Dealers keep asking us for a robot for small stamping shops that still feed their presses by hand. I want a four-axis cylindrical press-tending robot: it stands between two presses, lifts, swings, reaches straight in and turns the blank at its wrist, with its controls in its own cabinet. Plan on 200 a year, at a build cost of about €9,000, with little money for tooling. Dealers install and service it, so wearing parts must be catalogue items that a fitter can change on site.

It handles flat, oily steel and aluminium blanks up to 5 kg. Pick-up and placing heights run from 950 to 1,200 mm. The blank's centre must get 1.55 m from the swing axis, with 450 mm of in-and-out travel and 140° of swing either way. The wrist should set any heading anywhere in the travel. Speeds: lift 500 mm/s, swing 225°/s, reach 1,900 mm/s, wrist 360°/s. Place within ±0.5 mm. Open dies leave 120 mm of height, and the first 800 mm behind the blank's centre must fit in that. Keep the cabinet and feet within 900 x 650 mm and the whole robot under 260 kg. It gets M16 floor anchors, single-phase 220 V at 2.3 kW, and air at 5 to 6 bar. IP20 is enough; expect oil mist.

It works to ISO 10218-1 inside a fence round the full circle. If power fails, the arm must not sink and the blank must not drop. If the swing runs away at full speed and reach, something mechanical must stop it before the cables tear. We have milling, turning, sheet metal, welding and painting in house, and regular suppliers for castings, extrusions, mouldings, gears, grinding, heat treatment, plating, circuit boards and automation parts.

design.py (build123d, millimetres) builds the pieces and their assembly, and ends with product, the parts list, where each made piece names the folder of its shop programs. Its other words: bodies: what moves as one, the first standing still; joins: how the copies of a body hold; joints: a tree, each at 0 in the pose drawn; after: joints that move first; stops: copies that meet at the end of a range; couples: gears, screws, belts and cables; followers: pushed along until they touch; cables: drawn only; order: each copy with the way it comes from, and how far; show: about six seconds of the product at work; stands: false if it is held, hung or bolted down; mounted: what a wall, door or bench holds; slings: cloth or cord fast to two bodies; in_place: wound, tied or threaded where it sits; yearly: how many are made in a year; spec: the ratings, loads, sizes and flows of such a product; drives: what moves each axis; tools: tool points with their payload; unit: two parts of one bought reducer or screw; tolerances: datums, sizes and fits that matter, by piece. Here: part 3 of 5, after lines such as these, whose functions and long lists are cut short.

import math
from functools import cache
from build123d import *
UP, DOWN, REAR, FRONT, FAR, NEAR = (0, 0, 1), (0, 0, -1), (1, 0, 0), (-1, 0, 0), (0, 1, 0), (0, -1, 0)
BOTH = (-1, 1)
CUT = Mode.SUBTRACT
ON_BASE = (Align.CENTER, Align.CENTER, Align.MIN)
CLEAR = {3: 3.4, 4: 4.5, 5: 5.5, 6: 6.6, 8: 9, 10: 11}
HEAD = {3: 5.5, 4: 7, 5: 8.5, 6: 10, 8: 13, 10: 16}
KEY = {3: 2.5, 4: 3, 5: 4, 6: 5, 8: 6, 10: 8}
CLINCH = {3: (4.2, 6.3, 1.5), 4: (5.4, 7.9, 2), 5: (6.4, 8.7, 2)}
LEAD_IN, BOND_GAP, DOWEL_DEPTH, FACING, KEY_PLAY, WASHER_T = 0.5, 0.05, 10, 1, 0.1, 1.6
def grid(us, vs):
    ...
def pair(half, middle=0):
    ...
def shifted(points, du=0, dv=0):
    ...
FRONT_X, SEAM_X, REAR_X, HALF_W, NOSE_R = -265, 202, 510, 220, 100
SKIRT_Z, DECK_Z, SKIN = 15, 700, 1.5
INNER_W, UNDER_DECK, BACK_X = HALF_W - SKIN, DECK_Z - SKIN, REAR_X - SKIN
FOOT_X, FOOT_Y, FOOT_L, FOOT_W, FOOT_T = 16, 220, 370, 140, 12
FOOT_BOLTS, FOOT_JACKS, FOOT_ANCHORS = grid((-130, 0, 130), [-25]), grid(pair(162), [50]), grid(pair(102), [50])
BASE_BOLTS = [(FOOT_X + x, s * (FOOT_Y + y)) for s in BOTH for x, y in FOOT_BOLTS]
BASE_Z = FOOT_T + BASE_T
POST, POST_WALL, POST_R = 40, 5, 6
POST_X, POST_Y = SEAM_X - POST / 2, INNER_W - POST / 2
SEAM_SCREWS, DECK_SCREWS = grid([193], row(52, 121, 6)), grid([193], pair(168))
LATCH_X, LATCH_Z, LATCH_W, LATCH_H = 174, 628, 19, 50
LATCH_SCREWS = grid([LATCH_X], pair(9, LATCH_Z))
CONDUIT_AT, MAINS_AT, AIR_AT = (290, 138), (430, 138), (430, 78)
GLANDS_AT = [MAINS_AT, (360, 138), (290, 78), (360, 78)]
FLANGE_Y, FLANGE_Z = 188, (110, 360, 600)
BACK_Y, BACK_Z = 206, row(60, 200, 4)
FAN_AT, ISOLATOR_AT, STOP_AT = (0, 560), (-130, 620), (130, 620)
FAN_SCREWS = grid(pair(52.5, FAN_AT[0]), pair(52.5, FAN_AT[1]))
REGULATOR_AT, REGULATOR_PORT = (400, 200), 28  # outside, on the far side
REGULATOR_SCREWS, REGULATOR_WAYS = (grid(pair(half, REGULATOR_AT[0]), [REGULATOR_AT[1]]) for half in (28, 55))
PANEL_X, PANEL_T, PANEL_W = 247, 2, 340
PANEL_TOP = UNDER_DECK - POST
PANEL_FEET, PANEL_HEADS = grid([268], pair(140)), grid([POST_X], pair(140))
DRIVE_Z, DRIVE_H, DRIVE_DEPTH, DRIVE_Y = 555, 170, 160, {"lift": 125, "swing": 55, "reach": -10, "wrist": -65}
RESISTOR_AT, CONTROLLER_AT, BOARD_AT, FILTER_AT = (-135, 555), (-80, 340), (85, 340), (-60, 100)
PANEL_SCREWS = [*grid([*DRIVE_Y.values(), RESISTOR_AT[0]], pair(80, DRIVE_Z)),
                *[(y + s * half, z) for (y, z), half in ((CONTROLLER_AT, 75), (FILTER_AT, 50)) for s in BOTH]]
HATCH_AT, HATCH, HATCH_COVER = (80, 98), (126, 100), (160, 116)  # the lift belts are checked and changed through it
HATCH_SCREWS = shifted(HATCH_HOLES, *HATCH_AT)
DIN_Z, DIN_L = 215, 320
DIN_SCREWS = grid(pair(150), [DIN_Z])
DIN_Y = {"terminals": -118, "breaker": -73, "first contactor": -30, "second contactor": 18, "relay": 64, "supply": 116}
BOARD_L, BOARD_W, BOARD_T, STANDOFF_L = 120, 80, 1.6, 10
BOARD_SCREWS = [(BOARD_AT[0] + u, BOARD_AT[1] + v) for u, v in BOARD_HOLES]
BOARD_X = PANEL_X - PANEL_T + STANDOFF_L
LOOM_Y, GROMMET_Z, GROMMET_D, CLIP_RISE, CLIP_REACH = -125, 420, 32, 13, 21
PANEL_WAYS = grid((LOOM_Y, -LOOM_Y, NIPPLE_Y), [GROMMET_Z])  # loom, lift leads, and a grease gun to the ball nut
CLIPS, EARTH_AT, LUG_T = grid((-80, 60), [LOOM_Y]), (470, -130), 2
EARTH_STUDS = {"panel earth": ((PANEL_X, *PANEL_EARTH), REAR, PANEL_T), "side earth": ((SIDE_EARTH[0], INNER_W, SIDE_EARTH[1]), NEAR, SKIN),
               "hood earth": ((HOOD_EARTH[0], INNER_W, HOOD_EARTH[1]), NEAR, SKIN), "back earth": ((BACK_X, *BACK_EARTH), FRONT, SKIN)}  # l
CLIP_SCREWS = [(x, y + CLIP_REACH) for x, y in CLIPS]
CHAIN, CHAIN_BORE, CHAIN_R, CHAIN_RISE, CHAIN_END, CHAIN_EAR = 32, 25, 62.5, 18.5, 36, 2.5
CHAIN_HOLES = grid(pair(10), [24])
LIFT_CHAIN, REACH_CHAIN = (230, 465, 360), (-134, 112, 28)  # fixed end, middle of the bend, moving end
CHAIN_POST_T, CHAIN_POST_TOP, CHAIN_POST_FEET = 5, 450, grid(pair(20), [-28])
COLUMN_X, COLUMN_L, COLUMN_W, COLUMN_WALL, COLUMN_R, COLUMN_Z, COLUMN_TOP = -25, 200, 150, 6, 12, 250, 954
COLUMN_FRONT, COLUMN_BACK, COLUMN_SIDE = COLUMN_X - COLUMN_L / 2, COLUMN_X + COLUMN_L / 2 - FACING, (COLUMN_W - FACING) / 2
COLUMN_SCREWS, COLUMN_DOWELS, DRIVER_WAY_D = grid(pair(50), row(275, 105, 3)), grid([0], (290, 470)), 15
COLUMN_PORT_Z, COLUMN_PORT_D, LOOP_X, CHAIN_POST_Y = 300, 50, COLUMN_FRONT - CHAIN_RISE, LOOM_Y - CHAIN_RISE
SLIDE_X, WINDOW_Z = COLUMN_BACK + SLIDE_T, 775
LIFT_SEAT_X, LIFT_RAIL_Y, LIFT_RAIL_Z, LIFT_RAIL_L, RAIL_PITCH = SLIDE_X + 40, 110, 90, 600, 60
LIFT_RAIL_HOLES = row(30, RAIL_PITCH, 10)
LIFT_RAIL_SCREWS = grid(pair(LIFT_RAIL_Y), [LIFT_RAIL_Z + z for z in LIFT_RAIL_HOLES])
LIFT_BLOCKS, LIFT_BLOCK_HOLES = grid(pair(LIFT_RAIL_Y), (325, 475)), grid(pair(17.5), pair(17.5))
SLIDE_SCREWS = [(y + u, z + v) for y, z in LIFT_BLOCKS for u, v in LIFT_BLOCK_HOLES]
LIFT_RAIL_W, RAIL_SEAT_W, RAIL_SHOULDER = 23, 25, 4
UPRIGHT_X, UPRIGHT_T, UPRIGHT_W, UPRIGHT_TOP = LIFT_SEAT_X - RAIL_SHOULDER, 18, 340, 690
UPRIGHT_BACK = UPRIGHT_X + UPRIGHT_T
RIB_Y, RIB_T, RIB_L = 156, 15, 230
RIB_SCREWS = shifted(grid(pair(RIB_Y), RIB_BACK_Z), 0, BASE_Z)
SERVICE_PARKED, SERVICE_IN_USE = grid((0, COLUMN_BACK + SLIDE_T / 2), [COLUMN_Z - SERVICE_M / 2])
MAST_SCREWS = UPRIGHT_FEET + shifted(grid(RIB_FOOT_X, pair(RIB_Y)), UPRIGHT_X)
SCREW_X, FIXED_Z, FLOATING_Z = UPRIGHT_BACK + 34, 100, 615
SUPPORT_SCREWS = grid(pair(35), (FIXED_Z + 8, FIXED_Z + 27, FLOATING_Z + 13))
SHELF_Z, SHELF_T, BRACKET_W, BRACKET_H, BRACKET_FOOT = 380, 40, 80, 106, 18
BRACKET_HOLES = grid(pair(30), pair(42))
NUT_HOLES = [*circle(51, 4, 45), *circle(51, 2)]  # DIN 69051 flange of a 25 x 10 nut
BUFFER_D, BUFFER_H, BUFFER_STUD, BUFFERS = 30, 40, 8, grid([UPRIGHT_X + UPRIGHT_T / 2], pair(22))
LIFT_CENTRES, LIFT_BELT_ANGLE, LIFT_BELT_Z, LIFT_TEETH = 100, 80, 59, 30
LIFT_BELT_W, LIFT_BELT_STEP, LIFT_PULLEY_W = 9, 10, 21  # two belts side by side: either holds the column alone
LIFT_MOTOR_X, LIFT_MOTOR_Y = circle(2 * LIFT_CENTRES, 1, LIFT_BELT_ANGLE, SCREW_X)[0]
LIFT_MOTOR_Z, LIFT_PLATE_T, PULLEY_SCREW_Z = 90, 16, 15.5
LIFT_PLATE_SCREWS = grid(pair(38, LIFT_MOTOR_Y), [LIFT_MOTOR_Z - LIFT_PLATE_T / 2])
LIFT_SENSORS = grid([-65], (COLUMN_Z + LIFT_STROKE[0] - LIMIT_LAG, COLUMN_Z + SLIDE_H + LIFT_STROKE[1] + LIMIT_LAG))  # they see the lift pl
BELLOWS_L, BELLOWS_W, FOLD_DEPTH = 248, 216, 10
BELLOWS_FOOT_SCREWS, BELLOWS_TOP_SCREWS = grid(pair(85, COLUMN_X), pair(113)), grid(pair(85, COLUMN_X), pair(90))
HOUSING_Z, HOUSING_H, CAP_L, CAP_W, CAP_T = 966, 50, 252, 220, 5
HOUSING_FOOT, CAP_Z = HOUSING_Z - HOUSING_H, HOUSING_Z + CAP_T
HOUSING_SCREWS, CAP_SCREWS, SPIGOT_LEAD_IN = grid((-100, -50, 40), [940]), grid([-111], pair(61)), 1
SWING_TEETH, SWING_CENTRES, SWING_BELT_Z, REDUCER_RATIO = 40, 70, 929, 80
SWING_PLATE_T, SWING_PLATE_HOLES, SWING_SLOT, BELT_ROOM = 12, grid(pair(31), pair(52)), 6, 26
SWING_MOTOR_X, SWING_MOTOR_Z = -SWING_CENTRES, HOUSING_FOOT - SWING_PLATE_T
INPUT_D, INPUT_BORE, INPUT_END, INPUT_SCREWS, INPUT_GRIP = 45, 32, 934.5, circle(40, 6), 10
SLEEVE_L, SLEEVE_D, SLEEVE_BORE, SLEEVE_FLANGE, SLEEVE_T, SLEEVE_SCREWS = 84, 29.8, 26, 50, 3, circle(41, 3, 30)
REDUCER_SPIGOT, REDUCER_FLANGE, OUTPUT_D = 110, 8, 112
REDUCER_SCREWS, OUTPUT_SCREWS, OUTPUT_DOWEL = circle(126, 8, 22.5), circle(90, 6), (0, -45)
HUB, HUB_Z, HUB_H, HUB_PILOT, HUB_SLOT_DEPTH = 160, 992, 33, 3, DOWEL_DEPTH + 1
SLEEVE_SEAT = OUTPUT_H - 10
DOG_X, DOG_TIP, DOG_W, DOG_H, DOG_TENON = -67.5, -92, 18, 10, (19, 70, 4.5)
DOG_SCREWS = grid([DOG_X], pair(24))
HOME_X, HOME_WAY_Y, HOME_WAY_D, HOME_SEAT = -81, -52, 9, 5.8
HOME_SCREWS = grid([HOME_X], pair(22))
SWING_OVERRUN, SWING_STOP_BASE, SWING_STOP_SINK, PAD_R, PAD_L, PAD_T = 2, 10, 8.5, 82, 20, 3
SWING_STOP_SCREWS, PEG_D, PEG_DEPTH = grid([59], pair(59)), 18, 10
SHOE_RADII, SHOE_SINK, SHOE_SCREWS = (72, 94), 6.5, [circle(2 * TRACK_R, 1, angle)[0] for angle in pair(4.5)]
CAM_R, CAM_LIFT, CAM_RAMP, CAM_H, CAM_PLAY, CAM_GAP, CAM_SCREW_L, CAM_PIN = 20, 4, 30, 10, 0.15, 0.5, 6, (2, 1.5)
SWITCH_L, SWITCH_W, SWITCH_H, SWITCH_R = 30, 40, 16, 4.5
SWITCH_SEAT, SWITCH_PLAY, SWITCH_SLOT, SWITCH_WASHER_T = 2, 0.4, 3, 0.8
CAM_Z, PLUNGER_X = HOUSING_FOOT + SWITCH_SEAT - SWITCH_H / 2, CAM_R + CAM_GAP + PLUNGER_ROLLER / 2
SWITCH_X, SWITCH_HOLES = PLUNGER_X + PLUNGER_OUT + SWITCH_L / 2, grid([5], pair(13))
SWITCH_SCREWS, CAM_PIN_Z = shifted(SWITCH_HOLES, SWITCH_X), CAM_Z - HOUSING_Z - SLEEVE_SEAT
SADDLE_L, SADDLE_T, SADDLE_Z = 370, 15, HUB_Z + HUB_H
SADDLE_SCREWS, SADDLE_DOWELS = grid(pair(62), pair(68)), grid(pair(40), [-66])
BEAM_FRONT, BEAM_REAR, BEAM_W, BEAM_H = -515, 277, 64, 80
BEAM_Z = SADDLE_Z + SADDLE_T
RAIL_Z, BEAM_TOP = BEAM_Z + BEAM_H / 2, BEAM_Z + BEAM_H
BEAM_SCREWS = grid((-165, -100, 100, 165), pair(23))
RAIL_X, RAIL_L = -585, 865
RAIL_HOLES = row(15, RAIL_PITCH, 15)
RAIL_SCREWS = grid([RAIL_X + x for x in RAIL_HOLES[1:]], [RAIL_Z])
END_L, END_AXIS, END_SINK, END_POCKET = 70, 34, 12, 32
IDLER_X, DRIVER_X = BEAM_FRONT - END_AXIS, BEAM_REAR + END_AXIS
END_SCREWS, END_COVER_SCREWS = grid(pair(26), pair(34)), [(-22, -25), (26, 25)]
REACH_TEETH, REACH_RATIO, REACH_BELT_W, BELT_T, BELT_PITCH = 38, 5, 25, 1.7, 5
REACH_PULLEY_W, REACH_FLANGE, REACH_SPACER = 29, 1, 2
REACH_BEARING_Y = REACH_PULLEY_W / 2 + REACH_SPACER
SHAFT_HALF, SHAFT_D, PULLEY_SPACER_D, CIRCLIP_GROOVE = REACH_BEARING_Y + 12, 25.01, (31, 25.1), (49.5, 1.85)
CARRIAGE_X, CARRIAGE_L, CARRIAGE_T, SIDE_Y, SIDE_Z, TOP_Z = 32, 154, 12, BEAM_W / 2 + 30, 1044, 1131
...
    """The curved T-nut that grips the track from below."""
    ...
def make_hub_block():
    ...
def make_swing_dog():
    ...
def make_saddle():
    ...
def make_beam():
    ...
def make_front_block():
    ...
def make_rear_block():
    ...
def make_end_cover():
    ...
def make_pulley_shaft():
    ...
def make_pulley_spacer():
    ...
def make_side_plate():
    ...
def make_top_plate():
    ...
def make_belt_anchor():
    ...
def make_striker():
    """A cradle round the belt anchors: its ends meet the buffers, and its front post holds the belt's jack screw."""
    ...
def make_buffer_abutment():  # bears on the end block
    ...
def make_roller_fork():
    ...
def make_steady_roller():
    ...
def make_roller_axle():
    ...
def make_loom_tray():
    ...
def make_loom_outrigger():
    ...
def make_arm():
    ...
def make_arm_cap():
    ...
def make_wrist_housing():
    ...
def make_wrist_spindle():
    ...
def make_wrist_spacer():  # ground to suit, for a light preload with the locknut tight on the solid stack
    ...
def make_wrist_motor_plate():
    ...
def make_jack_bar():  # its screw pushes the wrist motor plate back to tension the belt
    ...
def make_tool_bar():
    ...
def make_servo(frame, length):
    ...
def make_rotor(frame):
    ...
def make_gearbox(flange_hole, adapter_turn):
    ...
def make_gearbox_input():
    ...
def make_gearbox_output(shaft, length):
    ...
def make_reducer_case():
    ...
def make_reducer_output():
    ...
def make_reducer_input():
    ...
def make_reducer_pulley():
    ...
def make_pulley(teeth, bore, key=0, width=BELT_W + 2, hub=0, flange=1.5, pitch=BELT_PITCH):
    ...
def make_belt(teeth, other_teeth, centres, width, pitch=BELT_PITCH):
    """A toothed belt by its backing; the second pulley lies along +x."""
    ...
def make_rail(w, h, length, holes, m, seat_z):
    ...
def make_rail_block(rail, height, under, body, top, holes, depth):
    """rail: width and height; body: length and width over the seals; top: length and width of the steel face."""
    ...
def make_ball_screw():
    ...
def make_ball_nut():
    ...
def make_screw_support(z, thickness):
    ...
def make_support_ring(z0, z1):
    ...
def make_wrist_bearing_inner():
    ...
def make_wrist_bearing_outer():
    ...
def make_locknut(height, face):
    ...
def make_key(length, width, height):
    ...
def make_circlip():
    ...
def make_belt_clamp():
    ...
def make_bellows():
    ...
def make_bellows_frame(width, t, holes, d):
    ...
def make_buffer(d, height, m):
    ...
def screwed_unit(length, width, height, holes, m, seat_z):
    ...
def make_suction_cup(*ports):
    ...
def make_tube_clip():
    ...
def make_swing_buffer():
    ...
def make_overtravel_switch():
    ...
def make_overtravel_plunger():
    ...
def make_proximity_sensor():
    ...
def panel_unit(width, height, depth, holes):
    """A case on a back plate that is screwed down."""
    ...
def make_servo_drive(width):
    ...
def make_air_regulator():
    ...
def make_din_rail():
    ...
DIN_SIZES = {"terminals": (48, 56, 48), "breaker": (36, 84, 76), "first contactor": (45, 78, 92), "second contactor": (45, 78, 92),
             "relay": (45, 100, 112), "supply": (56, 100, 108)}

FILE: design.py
def make_din_unit(name):
    width, height, depth = DIN_SIZES[name]
    with BuildPart() as part:
        with BuildSketch(Plane.YZ):
            Polygon(*mirrored([(17.5, 7.5), (17.5, 6.5), (15, 6.5), (15, 3), (height / 2, 3), (height / 2, depth - 18),
                               (22, depth - 18), (22, depth)]), align=None)
        extrude(amount=width / 2, both=True)
        drill(on_z(depth - 18, grid(pair(width / 4), pair(height / 4 + 11))), DOWN, 4, 5)
    return part.part


def make_fan():
    with BuildPart() as part:
        with BuildSketch():
            RectangleRounded(120, 120, 6)
            Circle(57, mode=CUT)
            Circle(22)
            with PolarLocations(39, 7):
                Rectangle(39, 12, rotation=15)
        extrude(amount=25)
        drill(on_z(0, shifted(FAN_SCREWS, -FAN_AT[0], -FAN_AT[1])), UP, 4, 25)
    return part.part


def make_stop_button():
    return turned((0, -14), (11, -14), (11, 0), (15, 0), (15, 10), (11, 10), (11, 18), (20, 18), (20, 26), (14, 31), (0, 32))


def make_isolator_knob():
    with BuildPart() as part:
        disc(22, -14, 0)
        disc(56, 0, 10)
        block(pair(5), pair(24), (10, 28))
    return part.part


def make_contact_block(size):
    with BuildPart() as part:
        Box(size, size, 45, align=ON_BASE)
        disc(22, 0, 15, CUT)
    return part.part


def make_gland(thread, across, length, bore, socket=0):
    with BuildPart() as part:
        disc(across, 5, length)
        fillet(part.edges().group_by(Axis.Z)[-1], min(4, (across - max(bore, socket)) / 2 - 1))
        disc(thread, -10, 5)
        hexagon(across, 0, 4)
        hexagon(across + 0.5, length / 2 - 2, length - 6)
        disc(bore, -10, length, CUT)
        if socket:
            disc(socket, length - 20, length, CUT)
    return part.part


def make_grommet(hole, wall=2):
    r = hole / 2
    return turned((r - 3, -wall - 1.5), (r + 1, -wall - 1.5), (r + 1, -wall), (r, -wall), (r, 0), (r + 3, 0), (r + 3, 2), (r - 3, 2))


def make_edge_grommet(length, width, open_at=None):
    """Lines a slot in a skin; open_at is where the sheet's edge cuts the slot."""
    with BuildPart() as part:
        for grow, z0, z1, mode in ((2, -1, 0, Mode.ADD), (0, 0, SKIN, Mode.ADD), (2, SKIN, SKIN + 1, Mode.ADD), (-3, -1, SKIN + 1, CUT)):
            with BuildSketch(Plane.XY.offset(z0)):
                SlotOverall(length + grow, width + grow)
            extrude(amount=z1 - z0, mode=mode)
        if open_at:
            block((open_at, length), pair(width), pair(5), CUT)
    return part.part


def make_cable_bush():
    r = HOME_WAY_D / 2 + 0.25
    return turned((r - 2, -CAP_T), (r, -CAP_T), (r, 0), (r + 2, 0), (r + 2, 1), (r - 2, 1))


def make_earth_lug():
    with BuildPart() as part:
        disc(12, 0, LUG_T)
        block((0, 14), pair(2.5), (0, LUG_T))
        boss([(14, 0, 0)], UP, 6, 10)
        disc(CLEAR[5], 0, LUG_T, CUT)
    return part.part


def make_loom_clip():
    with BuildPart() as part:
        with BuildSketch(Plane.YZ):
            Rectangle(CLIP_REACH + 7, 2, align=Align.MIN)
            with Locations((0, CLIP_RISE)):
                Circle(CLIP_RISE - 0.2)
                Circle(CLIP_RISE - 1.2, mode=CUT)
        extrude(amount=7, both=True)
        drill([(0, CLIP_REACH, 0)], UP, CLEAR[5], 2)
    return part.part


def make_chain_end():
    length = pair(CHAIN_END / 2)
    with BuildPart() as part:
        block(length, pair(CHAIN_RISE - 1), (0, CHAIN_RISE))
        boss([(length[0], 0, CHAIN_RISE)], REAR, CHAIN + 2, CHAIN_END)
        block(length, (0, 31), (0, CHAIN_EAR))
        drill([(length[0], 0, CHAIN_RISE)], REAR, CHAIN_BORE, CHAIN_END)
        drill(on_z(0, CHAIN_HOLES), UP, CLEAR[5], CHAIN_EAR)
    return part.part

# Fasteners

@cache
def make_screw(name):
    """By its name, such as Cap screw M6x20."""
    kind, (m, length) = name.split()[0], map(int, name.split("M")[-1].split("x"))
    r = m / 2
    with BuildPart() as part:
        disc(m, -length, 0)
        chamfer(part.edges().group_by(Axis.Z)[0], 0.1 * m)
        if kind == "Cap":
            disc(HEAD[m], 0, m)
            chamfer(part.edges().group_by(Axis.Z)[-1], 0.1 * m)
            hexagon(KEY[m], 0.45 * m, m, CUT)
        elif kind == "Button":
            head = {3: 5.7, 4: 7.6, 5: 9.5, 8: 14}[m] / 2
            with BuildSketch(Plane.XZ):
                with BuildLine():
                    Polyline((0.8 * r, 1.1 * r), (0, 1.1 * r), (0, 0), (head, 0), (head, 0.16 * r))
                    RadiusArc((head, 0.16 * r), (0.8 * r, 1.1 * r), -head)
                make_face()
            revolve(axis=Axis.Z)
            hexagon(0.6 * m, 0.3 * r, m, CUT)
        elif kind == "Countersunk":
            add(turned((0, -0.62 * m), (r, -0.62 * m), (1.12 * m, 0), (0, 0)))
            hexagon(0.6 * m, -0.44 * m, 0, CUT)
        elif kind == "Set":
            hexagon(r, -2.3, 0, CUT)
        else:
            hexagon(1.6 * m, 0, 0.64 * m)
    return part.part


def make_cam_screw():
    pin_d, pin_l = CAM_PIN
    with BuildPart() as part:
        disc(3, 0, CAM_SCREW_L - pin_l)
        disc(pin_d, -pin_l, 0)
        hexagon(1.5, 2.5, CAM_SCREW_L, CUT)
    return part.part


def make_dowel(length):
    return turned((0, 0), (2.4, 0), (3, 0.6), (3, length - 0.6), (2.4, length), (0, length))


def make_nut(m, across, height):
    with BuildPart() as part:
        hexagon(across, 0, height)
        disc(m, 0, height, CUT)
    return part.part


def make_clinch_nut(m):
    shank, body, height = CLINCH[m]
    return turned((m / 2, -0.9), (shank / 2, -0.9), (shank / 2, 0), (body / 2, 0), (body / 2, height), (m / 2, height))


# Where the drive units stand
LIFT_MOTOR = facing((LIFT_MOTOR_X, LIFT_MOTOR_Y, LIFT_MOTOR_Z), UP, FAR)
SWING_MOTOR = facing((SWING_MOTOR_X, 0, SWING_MOTOR_Z), DOWN, FAR)
REACH_GEARBOX = facing((DRIVER_X, BEAM_W / 2, RAIL_Z), FAR, FRONT)
REACH_MOTOR = facing((DRIVER_X, BEAM_W / 2 + GEARBOX_L, RAIL_Z), FAR, (-1, 0, 1))
WRIST_GEARBOX, WRIST_MOTOR = Pos(WRIST_MOTOR_X, 0, GEARBOX_Z), Pos(WRIST_MOTOR_X, 0, WRIST_MOTOR_Z)
PULLEY_AXES = [facing((x, 0, RAIL_Z), FAR) for x in (DRIVER_X, IDLER_X)]
CUP_PLACES = [Pos(WRIST_X + x, y, BAR_Z) * Rot(Z=turn) for (x, y), turn in zip(CUPS, (0, 90, 90, 180))]
EARTH_LUGS = [Pos(*EARTH_AT, BASE_Z), *[facing(p, way) for p, way, _ in EARTH_STUDS.values()]]
BOX_LUG = Pos(BOX_X, 0, ARM_TOP + SKIN) * Pos(*BOX_EARTH)
CHAIN_ENDS = {"cabinet": facing((LOOP_X, CHAIN_POST_Y, LIFT_CHAIN[0]), FAR, UP), "column": facing((COLUMN_FRONT, 0, LIFT_CHAIN[2]), FRONT, UP),
              "turntable": facing((REACH_CHAIN[0], LOOP_Y, TRAY_Z + SKIN), UP, FRONT), "carriage": facing((REACH_CHAIN[2], LOOP_Y, OUTRIGGER_Z), UP)}


def at(place, *point):
    return tuple((place * Pos(*point)).position)


def chain_screws(body, z=CHAIN_EAR):
    return [at(CHAIN_ENDS[body], *p, z) for p in CHAIN_HOLES]


def beside_pulleys(y):
    """Places at y on each side of both reach pulleys, facing out: driver near, driver far, idler near, idler far."""
    return [facing((x, s * y, RAIL_Z), (0, s, 0)) for x in (DRIVER_X, IDLER_X) for s in BOTH]


def make_cable_tie():
    with BuildPart() as part:
        for grow, mode in ((1, Mode.ADD), (0, CUT)):
            side, bulge = 29.5 + grow, 37.5 + grow
            with BuildSketch():
                Polygon((-side, -side), (side, -side), (bulge, 4 - side), (bulge, grow), (side, side), (-side, side), align=None)
            extrude(amount=3, mode=mode)
    return part.part


def make_loom_tie():
    """Holds the loom down on the outrigger."""
    with BuildPart() as part:
        with BuildSketch(Plane.XZ):
            held = Polygon((0, -OUTRIGGER_LIP), (OUTRIGGER_T, -OUTRIGGER_LIP), (OUTRIGGER_L, -OUTRIGGER_T), (OUTRIGGER_L, 0), (45, 42), (29, 39), (0, 0), align=None)
            offset(amount=1, kind=Kind.INTERSECTION)
            add(held, mode=CUT)
        extrude(amount=2, both=True)
        with BuildSketch(Plane.YZ):
            Polygon((2, -3), (-2, -3), (-17, -31), (-13, -31), align=None)  # tail
        extrude(amount=1, dir=FRONT)
    return part.part


# Screwed joints: body, screw, where the heads bear, and the way the heads face.
# All in the drives and on the moving links are set with medium threadlocker, which is no listed join
SCREWS = {
    "feet": ("cabinet", "Cap screw M10x25", on_z(BASE_Z, BASE_BOLTS), UP),
    "ribs": ("cabinet", "Cap screw M8x30", on_x(UPRIGHT_BACK, RIB_SCREWS), REAR),
    "near service": ("cabinet", "Cap screw M10x40", on_y(-RIB_Y - RIB_T / 2, [SERVICE_PARKED]), NEAR),
    "far service": ("cabinet", "Cap screw M10x40", on_y(RIB_Y + RIB_T / 2, [SERVICE_PARKED]), FAR),
    "mast": ("cabinet", "Countersunk screw M8x30", on_z(FOOT_T, MAST_SCREWS), DOWN),
    "jacks": ("cabinet", "Levelling screw M10x16", [(FOOT_X + x, s * (FOOT_Y + y), 16) for s in BOTH for x, y in FOOT_JACKS], UP),
    "lift rails": ("cabinet", "Cap screw M6x25", on_x(LIFT_SEAT_X - 13, LIFT_RAIL_SCREWS), FRONT),
    "supports": ("cabinet", "Cap screw M8x60", on_x(SCREW_X + 14, SUPPORT_SCREWS), REAR),
    "lift motor plate": ("cabinet", "Cap screw M8x30", on_x(UPRIGHT_X - WASHER_T, LIFT_PLATE_SCREWS), FRONT),
    "lift motor": ("cabinet", "Cap screw M6x20", [at(LIFT_MOTOR, *p, 8) for p in LARGE_BOLTS], UP),
    "panel feet": ("cabinet", "Cap screw M6x10", on_z(BASE_Z + PANEL_T, PANEL_FEET), UP),
    "earth": ("cabinet", "Cap screw M5x12", [(*EARTH_AT, BASE_Z + LUG_T)], UP),
    **{name: ("cabinet", "Button screw M5x10", [at(facing(p, way), 0, 0, -t)], tuple(-v for v in way)) for name, (p, way, t) in EARTH_STUDS.items()},
    "panel head": ("cabinet", "Button screw M5x10", on_z(PANEL_TOP - PANEL_T, PANEL_HEADS), DOWN),
    "panel units": ("cabinet", "Button screw M4x8", on_x(PANEL_X + 3, PANEL_SCREWS), REAR),
    "din rail": ("cabinet", "Button screw M4x8", on_x(PANEL_X + 1, DIN_SCREWS), REAR),
    "hatch": ("cabinet", "Button screw M4x8", on_x(PANEL_X + SKIN, HATCH_SCREWS), REAR),
    "regulator": ("cabinet", "Button screw M4x8", on_y(HALF_W + 3, REGULATOR_SCREWS), FAR),
    "board": ("cabinet", "Button screw M3x6", on_x(BOARD_X + BOARD_T, BOARD_SCREWS), REAR),
    "rear sides": ("cabinet", "Button screw M5x10", on_x(SEAM_X + SKIN, grid(pair(FLANGE_Y), FLANGE_Z)), REAR),
    "rear panel": ("cabinet", "Button screw M5x10", on_x(REAR_X, grid(pair(BACK_Y), BACK_Z)), REAR),
    "fan": ("cabinet", "Button screw M4x10", on_x(REAR_X, FAN_SCREWS), REAR),
    "near seam": ("cabinet", "Button screw M5x10", on_y(-HALF_W, SEAM_SCREWS), NEAR),
    "far seam": ("cabinet", "Button screw M5x10", on_y(HALF_W, SEAM_SCREWS), FAR),
    "deck": ("cabinet", "Button screw M5x10", on_z(DECK_Z, DECK_SCREWS), UP),
    "latch": ("cabinet", "Button screw M5x12", on_y(-HALF_W - SKIN, LATCH_SCREWS), NEAR),
    "bellows foot": ("cabinet", "Button screw M4x8", on_z(DECK_Z + 2, BELLOWS_FOOT_SCREWS), UP),
    "clips": ("cabinet", "Button screw M5x10", on_z(BASE_Z + 2, CLIP_SCREWS), UP),
    "chain post": ("cabinet", "Cap screw M5x12", on_z(BASE_Z + CHAIN_POST_T, shifted(CHAIN_POST_FEET, LOOP_X, CHAIN_POST_Y)), UP),
    "post chain": ("cabinet", "Button screw M5x10", chain_screws("cabinet"), FAR),
    "column chain": ("column", "Button screw M5x10", chain_screws("column"), FRONT),
    "lift blocks": ("column", "Cap screw M6x20", on_x(COLUMN_BACK, SLIDE_SCREWS), FRONT),
    "lift plate": ("column", "Cap screw M8x16", on_x(COLUMN_BACK + FACING - COLUMN_WALL, COLUMN_SCREWS), FRONT),
    "nut bracket": ("column", "Cap screw M8x30", on_x(SLIDE_X + BRACKET_FOOT, shifted(BRACKET_HOLES, 0, SHELF_Z)), REAR),
    "ball nut": ("column", "Cap screw M6x25", on_z(SHELF_Z - SHELF_T / 2 - 12, shifted(NUT_HOLES, SCREW_X)), DOWN),
    "swing motor": ("column", "Cap screw M6x18", [at(SWING_MOTOR, *p, 8) for p in LARGE_BOLTS], DOWN),
    "swing motor plate": ("column", "Cap screw M6x25", on_z(SWING_MOTOR_Z - WASHER_T, shifted(SWING_PLATE_HOLES, SWING_MOTOR_X)), DOWN),
    "reducer": ("column", "Cap screw M6x20", on_z(HOUSING_Z + REDUCER_FLANGE, REDUCER_SCREWS), UP),
    "near housing": ("column", "Button screw M8x20", on_y(-COLUMN_W / 2, HOUSING_SCREWS), NEAR),
    "far housing": ("column", "Button screw M8x20", on_y(COLUMN_SIDE, HOUSING_SCREWS), FAR),
    "column plate": ("column", "Countersunk screw M4x12", on_z(CAP_Z, CAP_SCREWS), UP),
    "bellows top": ("column", "Countersunk screw M4x10", on_z(CAP_Z, BELLOWS_TOP_SCREWS), UP),
    "home sensor": ("column", "Cap screw M4x10", on_z(CAP_Z + HOME_SEAT, HOME_SCREWS), UP),
    "swing stop": ("column", "Cap screw M8x30", on_z(CAP_Z + SWING_STOP_BASE - SWING_STOP_SINK, SWING_STOP_SCREWS), UP),
    # The shoe's screws are class 12.9, tightened on the bench until it slips at 7.5 to 10 kN; its track is coated with copper paste
    "friction shoe": ("column", "Cap screw with thread lock M6x10", on_z(CAP_Z + SWING_STOP_BASE + DOG_H - SHOE_SINK, SHOE_SCREWS), UP),
    "overtravel switch": ("column", "Cap screw M4x25", on_z(CAM_Z - SWITCH_H / 2 - SWITCH_WASHER_T, SWITCH_SCREWS), DOWN),
    "swing pulley": ("swing rotor", "Set screw M5x8", [(SWING_MOTOR_X - 17.5, 0, SWING_BELT_Z - PULLEY_SCREW_Z)], FRONT),
    "reducer pulley": ("reducer input", "Cap screw M3x16", on_z(INPUT_END - INPUT_GRIP, INPUT_SCREWS), DOWN),
    "sleeve": ("turntable", "Cap screw M3x8", on_z(HOUSING_Z + SLEEVE_SEAT + SLEEVE_T, SLEEVE_SCREWS), UP),
    "screw pulley": ("lift screw", "Set screw M5x8", [(SCREW_X - 16.5, 0, LIFT_BELT_Z + PULLEY_SCREW_Z)], FRONT),
    "lift pulley": ("lift rotor", "Set screw M5x8", [(LIFT_MOTOR_X, LIFT_MOTOR_Y - 17.5, LIFT_BELT_Z + PULLEY_SCREW_Z)], NEAR),
    "hub": ("turntable", "Cap screw M8x30", on_z(SADDLE_Z - 12, OUTPUT_SCREWS), UP),
    "dog": ("turntable", "Cap screw M8x20", on_z(SADDLE_Z - 12, DOG_SCREWS), UP),
    "saddle": ("turntable", "Cap screw M8x20", on_z(BEAM_Z - 8.5, SADDLE_SCREWS), UP),
    "beam": ("turntable", "Cap screw M6x20", on_z(SADDLE_Z + 6.5, BEAM_SCREWS), DOWN),
    "tray": ("turntable", "Button screw M5x10", on_z(TRAY_Z + SKIN, TRAY_SCREWS), UP),
    "tray chain": ("turntable", "Button screw M5x6", chain_screws("turntable"), UP),
    "near rail": ("turntable", "Cap screw M5x20", on_y(-BEAM_W / 2 - 9, RAIL_SCREWS), NEAR),
    "far rail": ("turntable", "Cap screw M5x20", on_y(BEAM_W / 2 + 9, RAIL_SCREWS), FAR),
    "front block": ("turntable", "Cap screw M5x70", on_x(BEAM_FRONT - END_L + END_SINK, shifted(END_SCREWS, 0, RAIL_Z)), FRONT),
    "rear block": ("turntable", "Cap screw M5x70", on_x(BEAM_REAR + END_L - END_SINK, shifted(END_SCREWS, 0, RAIL_Z)), REAR),
    "end cover": ("turntable", "Button screw M3x6", on_y(-BEAM_W / 2 - SKIN, shifted(END_COVER_SCREWS, DRIVER_X, RAIL_Z)), NEAR),
    "reach gearbox": ("turntable", "Cap screw M5x16", [at(REACH_GEARBOX, *p, 8) for p in SMALL_BOLTS], FAR),
    "reach motor": ("turntable", "Cap screw M5x16", [at(REACH_MOTOR, *p, 7) for p in SMALL_BOLTS], FAR),
    "reach sensors": ("turntable", "Cap screw M3x8", on_z(CHANNEL_Z + SENSOR_SEAT, SENSOR_SCREWS), UP),
    "abutments": ("turntable", "Cap screw M4x35", on_z(CHANNEL_Z + ABUTMENT_H - ABUTMENT_SINK, grid(ABUTMENTS, ABUTMENT_Y)), UP),
    "fork": ("turntable", "Button screw M4x10", on_z(BEAM_TOP + 4, shifted(FORK_HOLES, ROLLER_X)), UP),
    "near side plate": ("carriage", "Cap screw M6x16", on_y(6 - CARRIAGE_Y, shifted(SIDE_HOLES, CARRIAGE_X, RAIL_Z)), NEAR),
    "far side plate": ("carriage", "Cap screw M6x16", on_y(CARRIAGE_Y - 6, shifted(SIDE_HOLES, CARRIAGE_X, RAIL_Z)), FAR),
    "belt clamps": ("carriage", "Cap screw M4x16", [p for x in ANCHORS for p in on_z(STRAND_Z + ANCHOR_WING, shifted(CLAMP_HOLES, CARRIAGE_X + x))], UP),
    "top plate": ("carriage", "Cap screw M5x16", on_z(ARM_Z - 5.5, shifted(TOP_HOLES, CARRIAGE_X)), UP),
    "striker": ("carriage", "Cap screw M5x16", on_z(ARM_Z - 5.5, STRIKER_SCREWS), UP),
    "reach jack": ("carriage", "Set screw M6x20", [(CARRIAGE_X + ANCHORS[0] - ANCHOR_L / 2 - 20, 0, JACK_Z)], FRONT),
    "anchors": ("carriage", "Cap screw M6x16", [p for x in ANCHORS for p in on_z(ARM_Z - 6.5, shifted(ANCHOR_HOLES, CARRIAGE_X + x))], UP),
    "outrigger": ("carriage", "Button screw M5x10", on_y(CARRIAGE_Y + OUTRIGGER_T, OUTRIGGER_SCREWS), FAR),
    "outrigger chain": ("carriage", "Button screw M5x10", chain_screws("carriage"), UP),
    "arm": ("carriage", "Cap screw M6x20", on_z(ARM_Z + ARM_LAND, ARM_SCREWS), UP),
    "lower housing": ("carriage", "Button screw M5x12", on_z(ARM_Z, shifted(WRIST_HOLES, WRIST_X)), DOWN),
    "upper housing": ("carriage", "Cap screw M5x12", on_z(ARM_TOP + 1, shifted(WRIST_HOLES, WRIST_X)), UP),
    "wrist plate": ("carriage", "Button screw M5x16", on_z(GEARBOX_Z, shifted(WRIST_PLATE_HOLES, WRIST_MOTOR_X)), UP),
    "jack bar": ("carriage", "Button screw M5x16", on_z(GEARBOX_Z, shifted(JACK_BAR_HOLES, JACK_BAR_X)), UP),
    "wrist jack": ("carriage", "Set screw M5x20", [(WRIST_MOTOR_X - WRIST_PLATE_L / 2 - 20, 0, ARM_TOP + WRIST_PLATE_T / 2)], FRONT),
    "elbow": ("carriage", "Cap screw M3x8", [(WRIST_X, LAND_Y, ARM_TOP + ELBOW_FOOT)], UP),
    "wrist gearbox": ("carriage", "Countersunk screw M5x16", on_z(ARM_TOP, shifted(SMALL_BOLTS, WRIST_MOTOR_X)), DOWN),
    "wrist motor": ("carriage", "Cap screw M5x16", [at(WRIST_MOTOR, *p, 7) for p in SMALL_BOLTS], UP),
    "nose cap": ("carriage", "Button screw M4x10", on_x(ARM_NOSE - SKIN, shifted(ARM_CAP_HOLES, 0, ARM_MID)), FRONT),
    "tail cap": ("carriage", "Button screw M4x10", on_x(ARM_TAIL + SKIN, shifted(ARM_CAP_HOLES, 0, ARM_MID)), REAR),
    "box floor": ("carriage", "Button screw M4x10", on_z(ARM_TOP + SKIN, shifted(BOX_FLOOR_HOLES, BOX_X)), UP),
    "junction": ("carriage", "Cap screw M4x12", on_z(ARM_TOP + SKIN + 6, shifted(JUNCTION_HOLES, BOX_X)), UP),
    "box earth": ("carriage", "Cap screw M5x12", [at(BOX_LUG, 0, 0, LUG_T)], UP),
    "near box": ("carriage", "Button screw M3x6", on_y(-ARM_W / 2, shifted(BOX_SIDE_HOLES, BOX_X, ARM_TOP)), NEAR),
    "far box": ("carriage", "Button screw M3x6", on_y(ARM_W / 2, shifted(BOX_SIDE_HOLES, BOX_X, ARM_TOP)), FAR),
    "air units": ("carriage", "Cap screw M3x20", on_z(ARM_TOP + AIR_SEAT, AIR_SCREWS), UP),
    "wrist pulley": ("wrist pulley", "Set screw M5x8", [(WRIST_MOTOR_X - WRIST_HUB / 2, 0, ARM_MID + PULLEY_SCREW_Z)], FRONT),
    "tool bar": ("hand", "Cap screw M6x14", on_z(BAR_Z, shifted(TOOL_HOLES, WRIST_X)), DOWN),
}


def screws(name):
    return [facing(p, way) * make_screw(name) for _, kind, points, way in SCREWS.values() if kind == name for p in points]


def on_panel(y, z):
    return facing((PANEL_X, y, z), REAR)


def on_arm(name):
    return Pos(*AIR_UNITS[name][:2], ARM_TOP)


def each(piece, places):
    return [place * piece for place in places]


def all_facing(piece, points, way):
    return [facing(p, way) * piece for p in points]


if __name__ == "__main__":
    wrist_bearings = [facing((WRIST_X, 0, ARM_MID + s * (ARM_H / 2 - WRIST_RECESS)), (0, 0, -s)) for s in BOTH]  # back to back
    assembly = Compound(children=[
        Pos(0, 0, FOOT_T) * make_base_plate(),  # Base plate-1
        *each(make_foot(), [Pos(FOOT_X, s * FOOT_Y) * Rot(Z=90 - 90 * s) for s in BOTH]),  # Foot
        Pos(UPRIGHT_X, 0, 0) * make_upright(),  # Upright-1
        *each(make_rib(), [Pos(UPRIGHT_X, y, BASE_Z) for y in pair(RIB_Y)]),  # Rib
        Pos(POST_X, -POST_Y, BASE_Z) * make_near_post(),  # Near post-1
        Pos(POST_X, POST_Y, BASE_Z) * make_far_post(),  # Far post-1
        Pos(POST_X, 0, UNDER_DECK - POST / 2) * make_crossbar(),  # Crossbar-1
        Pos(0, 0, SKIRT_Z) * make_front_shell(),  # Front shell-1
        Pos(0, 0, UNDER_DECK) * make_front_deck(),  # Front deck-1
        facing((LATCH_X, -HALF_W, LATCH_Z), NEAR) * make_latch_plate(),  # Latch plate-1
        Pos(0, -HALF_W, 0) * make_near_side(),  # Near side-1
        Pos(0, HALF_W, 0) * make_far_side(),  # Far side-1
        Pos(0, 0, DECK_Z) * make_rear_deck(),  # Rear deck-1
        Pos(BACK_X, 0, 0) * make_rear_panel(),  # Rear panel-1
        *all_facing(make_clinch_nut(4), on_z(UNDER_DECK, BELLOWS_FOOT_SCREWS), DOWN),  # Clinch nut M4
        *all_facing(make_clinch_nut(4), on_y(INNER_W, REGULATOR_SCREWS), NEAR),  # Clinch nut M4
        *all_facing(make_clinch_nut(4), on_x(PANEL_X - PANEL_T, PANEL_SCREWS + DIN_SCREWS + HATCH_SCREWS), FRONT),  # Clinch nut M4
        *all_facing(make_clinch_nut(5), on_x(BACK_X - SKIN, grid(pair(BACK_Y), BACK_Z)), FRONT),  # Clinch nut M5
        *all_facing(make_gland(16, 20, 28, 8), on_y(-HALF_W, GLANDS_AT), NEAR),  # Cable gland
        *all_facing(make_nut(16, 22, 5), on_y(-INNER_W, GLANDS_AT), FAR),  # Gland nut
        *all_facing(make_gland(25, 29, 44, 16.5, 21.4), on_y(-HALF_W, [CONDUIT_AT]), NEAR),  # Conduit gland
        *all_facing(make_nut(25, 32, 6), on_y(-INNER_W, [CONDUIT_AT]), FAR),  # Conduit nut
        *all_facing(make_gland(16, 18, 16, 8), on_y(-HALF_W, [AIR_AT]), NEAR),  # Air inlet
        *all_facing(make_nut(16, 19, 5), on_y(-INNER_W, [AIR_AT]), FAR),  # Air inlet nut
        Pos(PANEL_X, 0, 0) * make_electrical_panel(),  # Electrical panel-1
        *each(make_servo_drive(55), [on_panel(DRIVE_Y[axis], DRIVE_Z) for axis in ("lift", "swing")]),  # Large drive
        *each(make_servo_drive(42), [on_panel(DRIVE_Y[axis], DRIVE_Z) for axis in ("reach", "wrist")]),  # Small drive
        on_panel(*RESISTOR_AT) * panel_unit(40, 140, 22, grid([0], pair(80))),  # Braking resistor-1
        on_panel(*CONTROLLER_AT) * panel_unit(134, 96, 45, grid(pair(75), [0])),  # Motion controller-1
        on_panel(*FILTER_AT) * panel_unit(84, 52, 42, grid(pair(50), [0])),  # Mains filter-1
        on_panel(*HATCH_AT) * make_hatch_cover(),  # Hatch cover-1
        facing(*on_y(HALF_W, [REGULATOR_AT]), FAR, FRONT) * make_air_regulator(),  # Air regulator-1
        on_panel(0, DIN_Z) * make_din_rail(),  # DIN rail-1
        on_panel(DIN_Y["terminals"], DIN_Z) * make_din_unit("terminals"),  # Terminal block-1
        on_panel(DIN_Y["breaker"], DIN_Z) * make_din_unit("breaker"),  # Breaker-1
        *each(make_din_unit("first contactor"), [on_panel(DIN_Y[n], DIN_Z) for n in ("first contactor", "second contactor")]),  # Contactor
        on_panel(DIN_Y["relay"], DIN_Z) * make_din_unit("relay"),  # Safety relay-1
        on_panel(DIN_Y["supply"], DIN_Z) * make_din_unit("supply"),  # Power supply-1
        *all_facing(ring(4.2, 3, STANDOFF_L), on_x(PANEL_X - PANEL_T, BOARD_SCREWS), REAR),  # Standoff
        facing((BOARD_X, *BOARD_AT), REAR) * make_io_board(),  # IO board-1
        facing((BACK_X, *FAN_AT), FRONT) * make_fan(),  # Fan-1
        facing((REAR_X, *STOP_AT), REAR) * make_stop_button(),  # Stop button-1

        facing((BACK_X, *STOP_AT), FRONT) * make_contact_block(36),  # Stop contacts-1
        facing((REAR_X, *ISOLATOR_AT), REAR) * make_isolator_knob(),  # Isolator knob-1
        facing((BACK_X, *ISOLATOR_AT), FRONT) * make_contact_block(50),  # Isolator switch-1
        *each(make_grommet(GROMMET_D), [*(on_panel(*way) for way in PANEL_WAYS), facing((BOX_X, ARM_W / 2, ARM_TOP + BOX_PORT_Z), FAR)]),  # Grommet
        *all_facing(make_grommet(AIR_WAY_D), [(BOX_X - BOX_L / 2, AIR_WAY[0], ARM_TOP + AIR_WAY[1])], FRONT),  # Small grommet
        *all_facing(make_grommet(AIR_WAY_D), on_y(HALF_W, REGULATOR_WAYS), FAR),  # Small grommet
        facing((COLUMN_FRONT, 0, COLUMN_PORT_Z), FRONT) * make_grommet(COLUMN_PORT_D, COLUMN_WALL),  # Column grommet-1
        Pos(*TRAY_SLOT_AT, TRAY_Z) * make_edge_grommet(*TRAY_SLOT),  # Tray grommet-1
        facing((BOX_X - BOX_L / 2, 0, ARM_TOP + BOX_H), REAR, UP) * make_edge_grommet(*BOX_SLOT, -SKIN),  # Slot grommet-1
        Pos(HOME_X, HOME_WAY_Y, CAP_Z) * make_cable_bush(),  # Cable bush-1
        *all_facing(make_loom_clip(), on_z(BASE_Z, CLIPS), UP),  # Loom clip
        Pos(LOOP_X, CHAIN_POST_Y, 0) * make_chain_post(),  # Chain post-1
        *each(make_chain_end(), CHAIN_ENDS.values()),  # Chain end
        *each(make_earth_lug(), [*EARTH_LUGS, BOX_LUG]),  # Earth lug
        *each(make_nut(5, 8, 4.7), [lug * Pos(0, 0, LUG_T) for lug in EARTH_LUGS[1:]]),  # Earth nut

        *each(make_rail(LIFT_RAIL_W, 22, LIFT_RAIL_L, LIFT_RAIL_HOLES, 6, 13), [facing((LIFT_SEAT_X, y, LIFT_RAIL_Z), FRONT, UP) for y in pair(LIFT_RAIL_Y)]),  # Lift rail
        *each(make_rail_block((LIFT_RAIL_W, 22), 40, 5.5, (84, 47), (58, 48), LIFT_BLOCK_HOLES, 8), [facing(p, FRONT, DOWN) for p in on_x(LIFT_SEAT_X, LIFT_BLOCKS)]),  # Lift block
        Pos(COLUMN_X, 0, COLUMN_Z) * make_column(),  # Column-1
        Pos(COLUMN_BACK, 0, COLUMN_Z) * make_lift_plate(),  # Lift plate-1
        Pos(SCREW_X, 0, SHELF_Z) * make_nut_bracket(),  # Nut bracket-1
        Pos(SCREW_X, 0, 0) * make_ball_screw(),  # Ball screw-1
        Pos(SCREW_X, 0, SHELF_Z - SHELF_T / 2) * make_ball_nut(),  # Ball nut-1
        Pos(SCREW_X, 0, FIXED_Z) * make_screw_support(FIXED_Z, 35),  # Fixed support-1
        Pos(SCREW_X, 0, FIXED_Z) * make_support_ring(-1, 40),  # Fixed support ring-1
        Pos(SCREW_X, 0, FLOATING_Z) * make_screw_support(FLOATING_Z, 26),  # Floating support-1
        Pos(SCREW_X, 0, FLOATING_Z) * make_support_ring(0, 22),  # Floating support ring-1
        facing((SCREW_X, 0, FIXED_Z - 1), DOWN) * make_locknut(11, 28),  # Screw locknut-1
        Pos(SCREW_X + 5.5, 0, LIFT_BELT_Z + 4) * make_key(22, 5, 5),  # Screw key-1
        Pos(SCREW_X, 0, LIFT_BELT_Z) * make_pulley(LIFT_TEETH, 17, 5, width=LIFT_PULLEY_W, hub=36, flange=0),  # Screw pulley-1
        Pos(LIFT_MOTOR_X, LIFT_MOTOR_Y, LIFT_MOTOR_Z) * make_lift_motor_plate(),  # Lift motor plate-1
        LIFT_MOTOR * make_servo(80, SERVO_L["lift"]),  # Lift servo-1
        LIFT_MOTOR * make_rotor(80),  # Lift rotor-1
        facing((LIFT_MOTOR_X, LIFT_MOTOR_Y, LIFT_BELT_Z), UP, FAR) * make_pulley(LIFT_TEETH, 19, 6, width=LIFT_PULLEY_W, hub=36),  # Lift pulley-1
        *each(make_belt(LIFT_TEETH, LIFT_TEETH, LIFT_CENTRES, LIFT_BELT_W), [Pos(SCREW_X, 0, z) * Rot(Z=LIFT_BELT_ANGLE) for z in pair(LIFT_BELT_STEP / 2, LIFT_BELT_Z)]),  # Lift belt
        *each(make_buffer(BUFFER_D, BUFFER_H, BUFFER_STUD), [facing(p, (0, 0, s)) for s in BOTH for p in on_z(SHELF_Z + s * SHELF_T / 2, BUFFERS)]),  # Buffer
        *all_facing(make_proximity_sensor(), on_x(UPRIGHT_BACK, LIFT_SENSORS), REAR),  # Lift sensor
        *each(make_bellows_frame(BELLOWS_W + 20, 2, BELLOWS_FOOT_SCREWS, CLEAR[4]), [Pos(0, 0, DECK_Z), Pos(2 * COLUMN_X, 0, DECK_Z) * Rot(Z=180)]),  # Bellows lower frame
        Pos(COLUMN_X, 0, DECK_Z + 2) * make_bellows(),  # Bellows-1
        *each(make_bellows_frame(BELLOWS_W + 2, 4, BELLOWS_TOP_SCREWS, 4), [Pos(0, 0, HOUSING_Z - 4), Pos(2 * COLUMN_X, 0, HOUSING_Z - 4) * Rot(Z=180)]),  # Bellows upper frame

        Pos(0, 0, HOUSING_Z) * make_swing_housing(),  # Swing housing-1
        SWING_MOTOR * make_servo(80, SERVO_L["swing"]),  # Swing servo-1
        facing((SWING_MOTOR_X, 0, SWING_MOTOR_Z), DOWN) * make_rotor(80),  # Swing rotor-1
        Pos(SWING_MOTOR_X, 0, SWING_MOTOR_Z) * make_swing_motor_plate(),  # Swing motor plate-1
        facing((SWING_MOTOR_X, 0, SWING_BELT_Z), DOWN) * make_pulley(SWING_TEETH, 19, 6, hub=36),  # Swing pulley-1
        Pos(SWING_MOTOR_X, 0, SWING_BELT_Z) * make_belt(SWING_TEETH, SWING_TEETH, SWING_CENTRES, BELT_W),  # Swing belt-1
        Pos(0, 0, SWING_BELT_Z) * make_reducer_pulley(),  # Reducer pulley-1
        Pos(0, 0, HOUSING_Z) * make_reducer_case(),  # Reducer case-1
        Pos(0, 0, HOUSING_Z) * make_reducer_input(),  # Reducer input-1
        Pos(0, 0, HOUSING_Z) * make_reducer_output(),  # Reducer output-1
        Pos(0, 0, HOUSING_Z + SLEEVE_SEAT) * make_cable_sleeve(),  # Cable sleeve-1
        Pos(0, 0, CAM_Z) * make_overtravel_cam(),  # Overtravel cam-1
        facing((0, SLEEVE_D / 2, CAM_Z), FAR) * make_cam_screw(),  # Cam screw-1
        Pos(SWITCH_X, 0, CAM_Z) * make_overtravel_switch(),  # Overtravel switch-1
        Pos(PLUNGER_X, 0, CAM_Z) * make_overtravel_plunger(),  # Overtravel plunger-1
        Pos(0, 0, HOUSING_Z) * make_column_plate(),  # Column plate-1
        Pos(HOME_X, 0, CAP_Z) * screwed_unit(18, 60, 9.5, shifted(HOME_SCREWS, -HOME_X), 4, HOME_SEAT),  # Home sensor-1
        Pos(0, 0, CAP_Z) * make_swing_stop(),  # Swing stop-1
        Pos(0, 0, CAP_Z + SWING_STOP_BASE) * make_friction_shoe(),  # Friction shoe-1
        Pos(0, 0, CAP_Z + SWING_STOP_BASE) * make_shoe_nut(),  # Shoe nut-1
        *each(make_swing_buffer(), [Pos(Z=CAP_Z + SWING_STOP_BASE) * beside_dog(s, PAD_R, PAD_T / 2) for s in BOTH]),  # Swing buffer
        Pos(0, 0, HUB_Z) * make_hub_block(),  # Hub block-1
        Pos(DOG_X, 0, HUB_Z) * make_swing_dog(),  # Swing dog-1
        Pos(0, 0, SADDLE_Z) * make_saddle(),  # Saddle-1
        *each(make_dowel(20), [Pos(p) * Pos(Z=-10) for p in (*on_z(HUB_Z + HUB_PILOT, [OUTPUT_DOWEL]), *on_z(SADDLE_Z, SADDLE_DOWELS), *on_z(ARM_Z, ARM_DOWELS))]),  # Dowel
        *all_facing(make_dowel(20), on_x(COLUMN_BACK + DOWEL_DEPTH, COLUMN_DOWELS), FRONT),  # Dowel

        Pos(0, 0, RAIL_Z) * make_beam(),  # Beam-1
        *each(make_buffer_abutment(), [Pos(x, 0, CHANNEL_Z) for x in ABUTMENTS]),  # Buffer abutment
        *each(make_buffer(30, REACH_BUFFER_L, 8), [facing((x - s * ABUTMENT_L / 2, 0, REACH_BUFFER_Z), (-s, 0, 0)) for s, x in zip(BOTH, ABUTMENTS)]),  # Reach buffer
        *all_facing(screwed_unit(27, 10, 6, SENSOR_HOLES, 3, SENSOR_SEAT), on_z(CHANNEL_Z, grid(REACH_SENSORS, [SENSOR_Y])), UP),  # Reach sensor
        Pos(IDLER_X, 0, RAIL_Z) * make_front_block(),  # Front block-1
        Pos(DRIVER_X, 0, RAIL_Z) * make_rear_block(),  # Rear block-1
        Pos(DRIVER_X, 0, RAIL_Z) * make_end_cover(),  # End cover-1
        *each(make_pulley(REACH_TEETH, 25.02, 8, REACH_PULLEY_W - 2 * REACH_FLANGE, flange=REACH_FLANGE), PULLEY_AXES),  # Reach pulley
        *each(make_pulley_shaft(), PULLEY_AXES),  # Pulley shaft
        *each(make_key(22, 8, 7), [axis * Pos(8.5, 0, 0) for axis in PULLEY_AXES]),  # Pulley key
        *each(make_pulley_spacer(), beside_pulleys(REACH_PULLEY_W / 2)),  # Pulley spacer
        *each(ring(32, 25, 12), beside_pulleys(REACH_BEARING_Y)),  # Pulley bearing inner
        *each(ring(47, 32.5, 12, 0.3), beside_pulleys(REACH_BEARING_Y)),  # Pulley bearing outer
        *each(make_circlip(), [place for k, place in enumerate(beside_pulleys(SHAFT_HALF + 0.05)) if k != 1]),  # Circlip
        facing((DRIVER_X, SHAFT_HALF, RAIL_Z), FAR) * ring(49.9, 40, 0.5),  # Bearing shim-1
        facing((IDLER_X, 0, RAIL_Z), FAR) * make_belt(REACH_TEETH, REACH_TEETH, DRIVER_X - IDLER_X, REACH_BELT_W),  # Reach belt-1
        REACH_GEARBOX * make_gearbox(CLEAR[5], 45),  # Reach gearbox-1
        REACH_GEARBOX * Pos(0, 0, 11) * ring(60, 54, 47),  # Reach gearbox ring-1
        REACH_GEARBOX * make_gearbox_output(14, 35),  # Reach gearbox output-1
        REACH_MOTOR * Pos(0, 0, -GEARBOX_L) * make_gearbox_input(),  # Reach gearbox input-1
        *each(make_servo(60, SERVO_L["small"]), (REACH_MOTOR, WRIST_MOTOR)),  # Small servo
        *each(make_rotor(60), (REACH_MOTOR, WRIST_MOTOR)),  # Small rotor
        *each(make_rail(20, 17.5, RAIL_L, RAIL_HOLES, 5, 9), [facing((RAIL_X, s * BEAM_W / 2, RAIL_Z), (0, s, 0)) for s in BOTH]),  # Reach rail
        *each(make_rail_block((20, 17.5), 30, 4.6, (77.5, 43), (50.5, 63), REACH_BLOCK_HOLES, 10),
              [facing((CARRIAGE_X + x, s * BEAM_W / 2, RAIL_Z), (0, s, 0), (-x, 0, 0)) for s in BOTH for x in REACH_BLOCKS]),  # Reach block
        Pos(ROLLER_X, 0, BEAM_TOP) * make_roller_fork(),  # Roller fork-1
        facing((ROLLER_X, -ROLLER_W / 2, BEAM_TOP + ROLLER_Z), FAR) * make_steady_roller(),  # Steady roller-1
        facing((ROLLER_X, -FORK_W / 2, BEAM_TOP + ROLLER_Z), FAR) * make_roller_axle(),  # Roller axle-1
        Pos(0, 0, TRAY_Z) * make_loom_tray(),  # Loom tray-1
        *all_facing(make_clinch_nut(5), chain_screws("turntable", -SKIN), DOWN),  # Clinch nut M5
        *each(make_side_plate(), [Pos(CARRIAGE_X, s * SIDE_Y, RAIL_Z) * Rot(Z=90 + 90 * s) for s in BOTH]),  # Side plate
        Pos(CARRIAGE_X, 0, TOP_Z) * make_top_plate(),  # Top plate-1
        Pos(0, 0, STRIKER_Z) * make_striker(),  # Striker-1
        *each(make_belt_anchor(), [Pos(CARRIAGE_X + x, 0, STRAND_Z) for x in ANCHORS]),  # Belt anchor
        *each(make_belt_clamp(), [Pos(CARRIAGE_X + x, 0, STRAND_Z) for x in ANCHORS]),  # Belt clamp
        Pos(OUTRIGGER_X, CARRIAGE_Y, OUTRIGGER_Z) * make_loom_outrigger(),  # Loom outrigger-1
        Pos(OUTRIGGER_X, LOOM_TIE_Y, OUTRIGGER_Z) * make_loom_tie(),  # Loom tie-1

        Pos(0, 0, ARM_MID) * make_arm(),  # Arm-1
        Pos(ARM_NOSE - SKIN, 0, ARM_MID) * make_arm_cap(),  # Nose cap-1
        Pos(ARM_TAIL, 0, ARM_MID) * make_arm_cap(),  # Tail cap-1
        *each(make_wrist_housing(), (facing((WRIST_X, 0, ARM_Z), UP), facing((WRIST_X, 0, ARM_TOP), DOWN))),  # Wrist housing
        *each(make_wrist_bearing_inner(), wrist_bearings),  # Wrist bearing inner
        *each(make_wrist_bearing_outer(), wrist_bearings),  # Wrist bearing outer
        Pos(WRIST_X, 0, SPINDLE_Z) * make_wrist_spindle(),  # Wrist spindle-1
        *each(make_wrist_spacer(), [facing((WRIST_X, 0, ARM_MID + s * SPINDLE_PULLEY_W / 2), (0, 0, s)) for s in BOTH]),  # Wrist spacer
        Pos(WRIST_X, 0, ARM_MID) * make_pulley(WRIST_TEETH[1], 20.02, 6, WRIST_PULLEY_W, flange=SPINDLE_PULLEY_FLANGE, pitch=WRIST_PITCH),  # Spindle pulley-1
        Pos(WRIST_X + 6.5, 0, ARM_MID) * make_key(WRIST_PULLEY_W - 2, 6, 6),  # Spindle key-1
        Pos(WRIST_X, 0, SPINDLE_Z + SPINDLE_THREAD) * make_locknut(6, 25),  # Spindle locknut-1
        Pos(WRIST_X, 0, ARM_MID) * make_belt(*reversed(WRIST_TEETH), WRIST_CENTRES, WRIST_BELT_W, WRIST_PITCH),  # Wrist belt-1
        Pos(WRIST_MOTOR_X, 0, ARM_MID) * make_pulley(WRIST_TEETH[0], WRIST_SHAFT, 5, WRIST_PULLEY_W, WRIST_HUB, pitch=WRIST_PITCH),  # Wrist pulley-1
        Pos(WRIST_MOTOR_X, 0, ARM_TOP) * make_wrist_motor_plate(),  # Wrist motor plate-1
        Pos(JACK_BAR_X, 0, ARM_TOP) * make_jack_bar(),  # Jack bar-1
        WRIST_GEARBOX * make_gearbox(5, 0),  # Wrist gearbox-1
        WRIST_GEARBOX * Pos(0, 0, 11) * ring(60, 54, 47),  # Wrist gearbox ring-1
        WRIST_GEARBOX * make_gearbox_output(WRIST_SHAFT, 45),  # Wrist gearbox output-1
        WRIST_GEARBOX * make_gearbox_input(),  # Wrist gearbox input-1
        *each(make_cable_tie(), [Pos(WRIST_MOTOR_X, 0, z) for z in TIES_Z]),  # Cable tie
        Pos(WRIST_X, 0, BAR_Z) * make_tool_bar(),  # Tool bar-1
        Pos(WRIST_X + TOOL_DOWEL[0], 0, SPINDLE_Z - TOOL_DOWEL_DEPTH) * make_dowel(12),  # Tool dowel-1
        *each(make_suction_cup(REAR, FRONT), CUP_PLACES[:3]),  # Inner suction cup
        CUP_PLACES[3] * make_suction_cup(REAR),  # Outer suction cup-1
        *each(make_tube_clip(), [Pos(WRIST_X + x, 0, SPINDLE_Z) for x in TUBE_CLIPS]),  # Tube clip
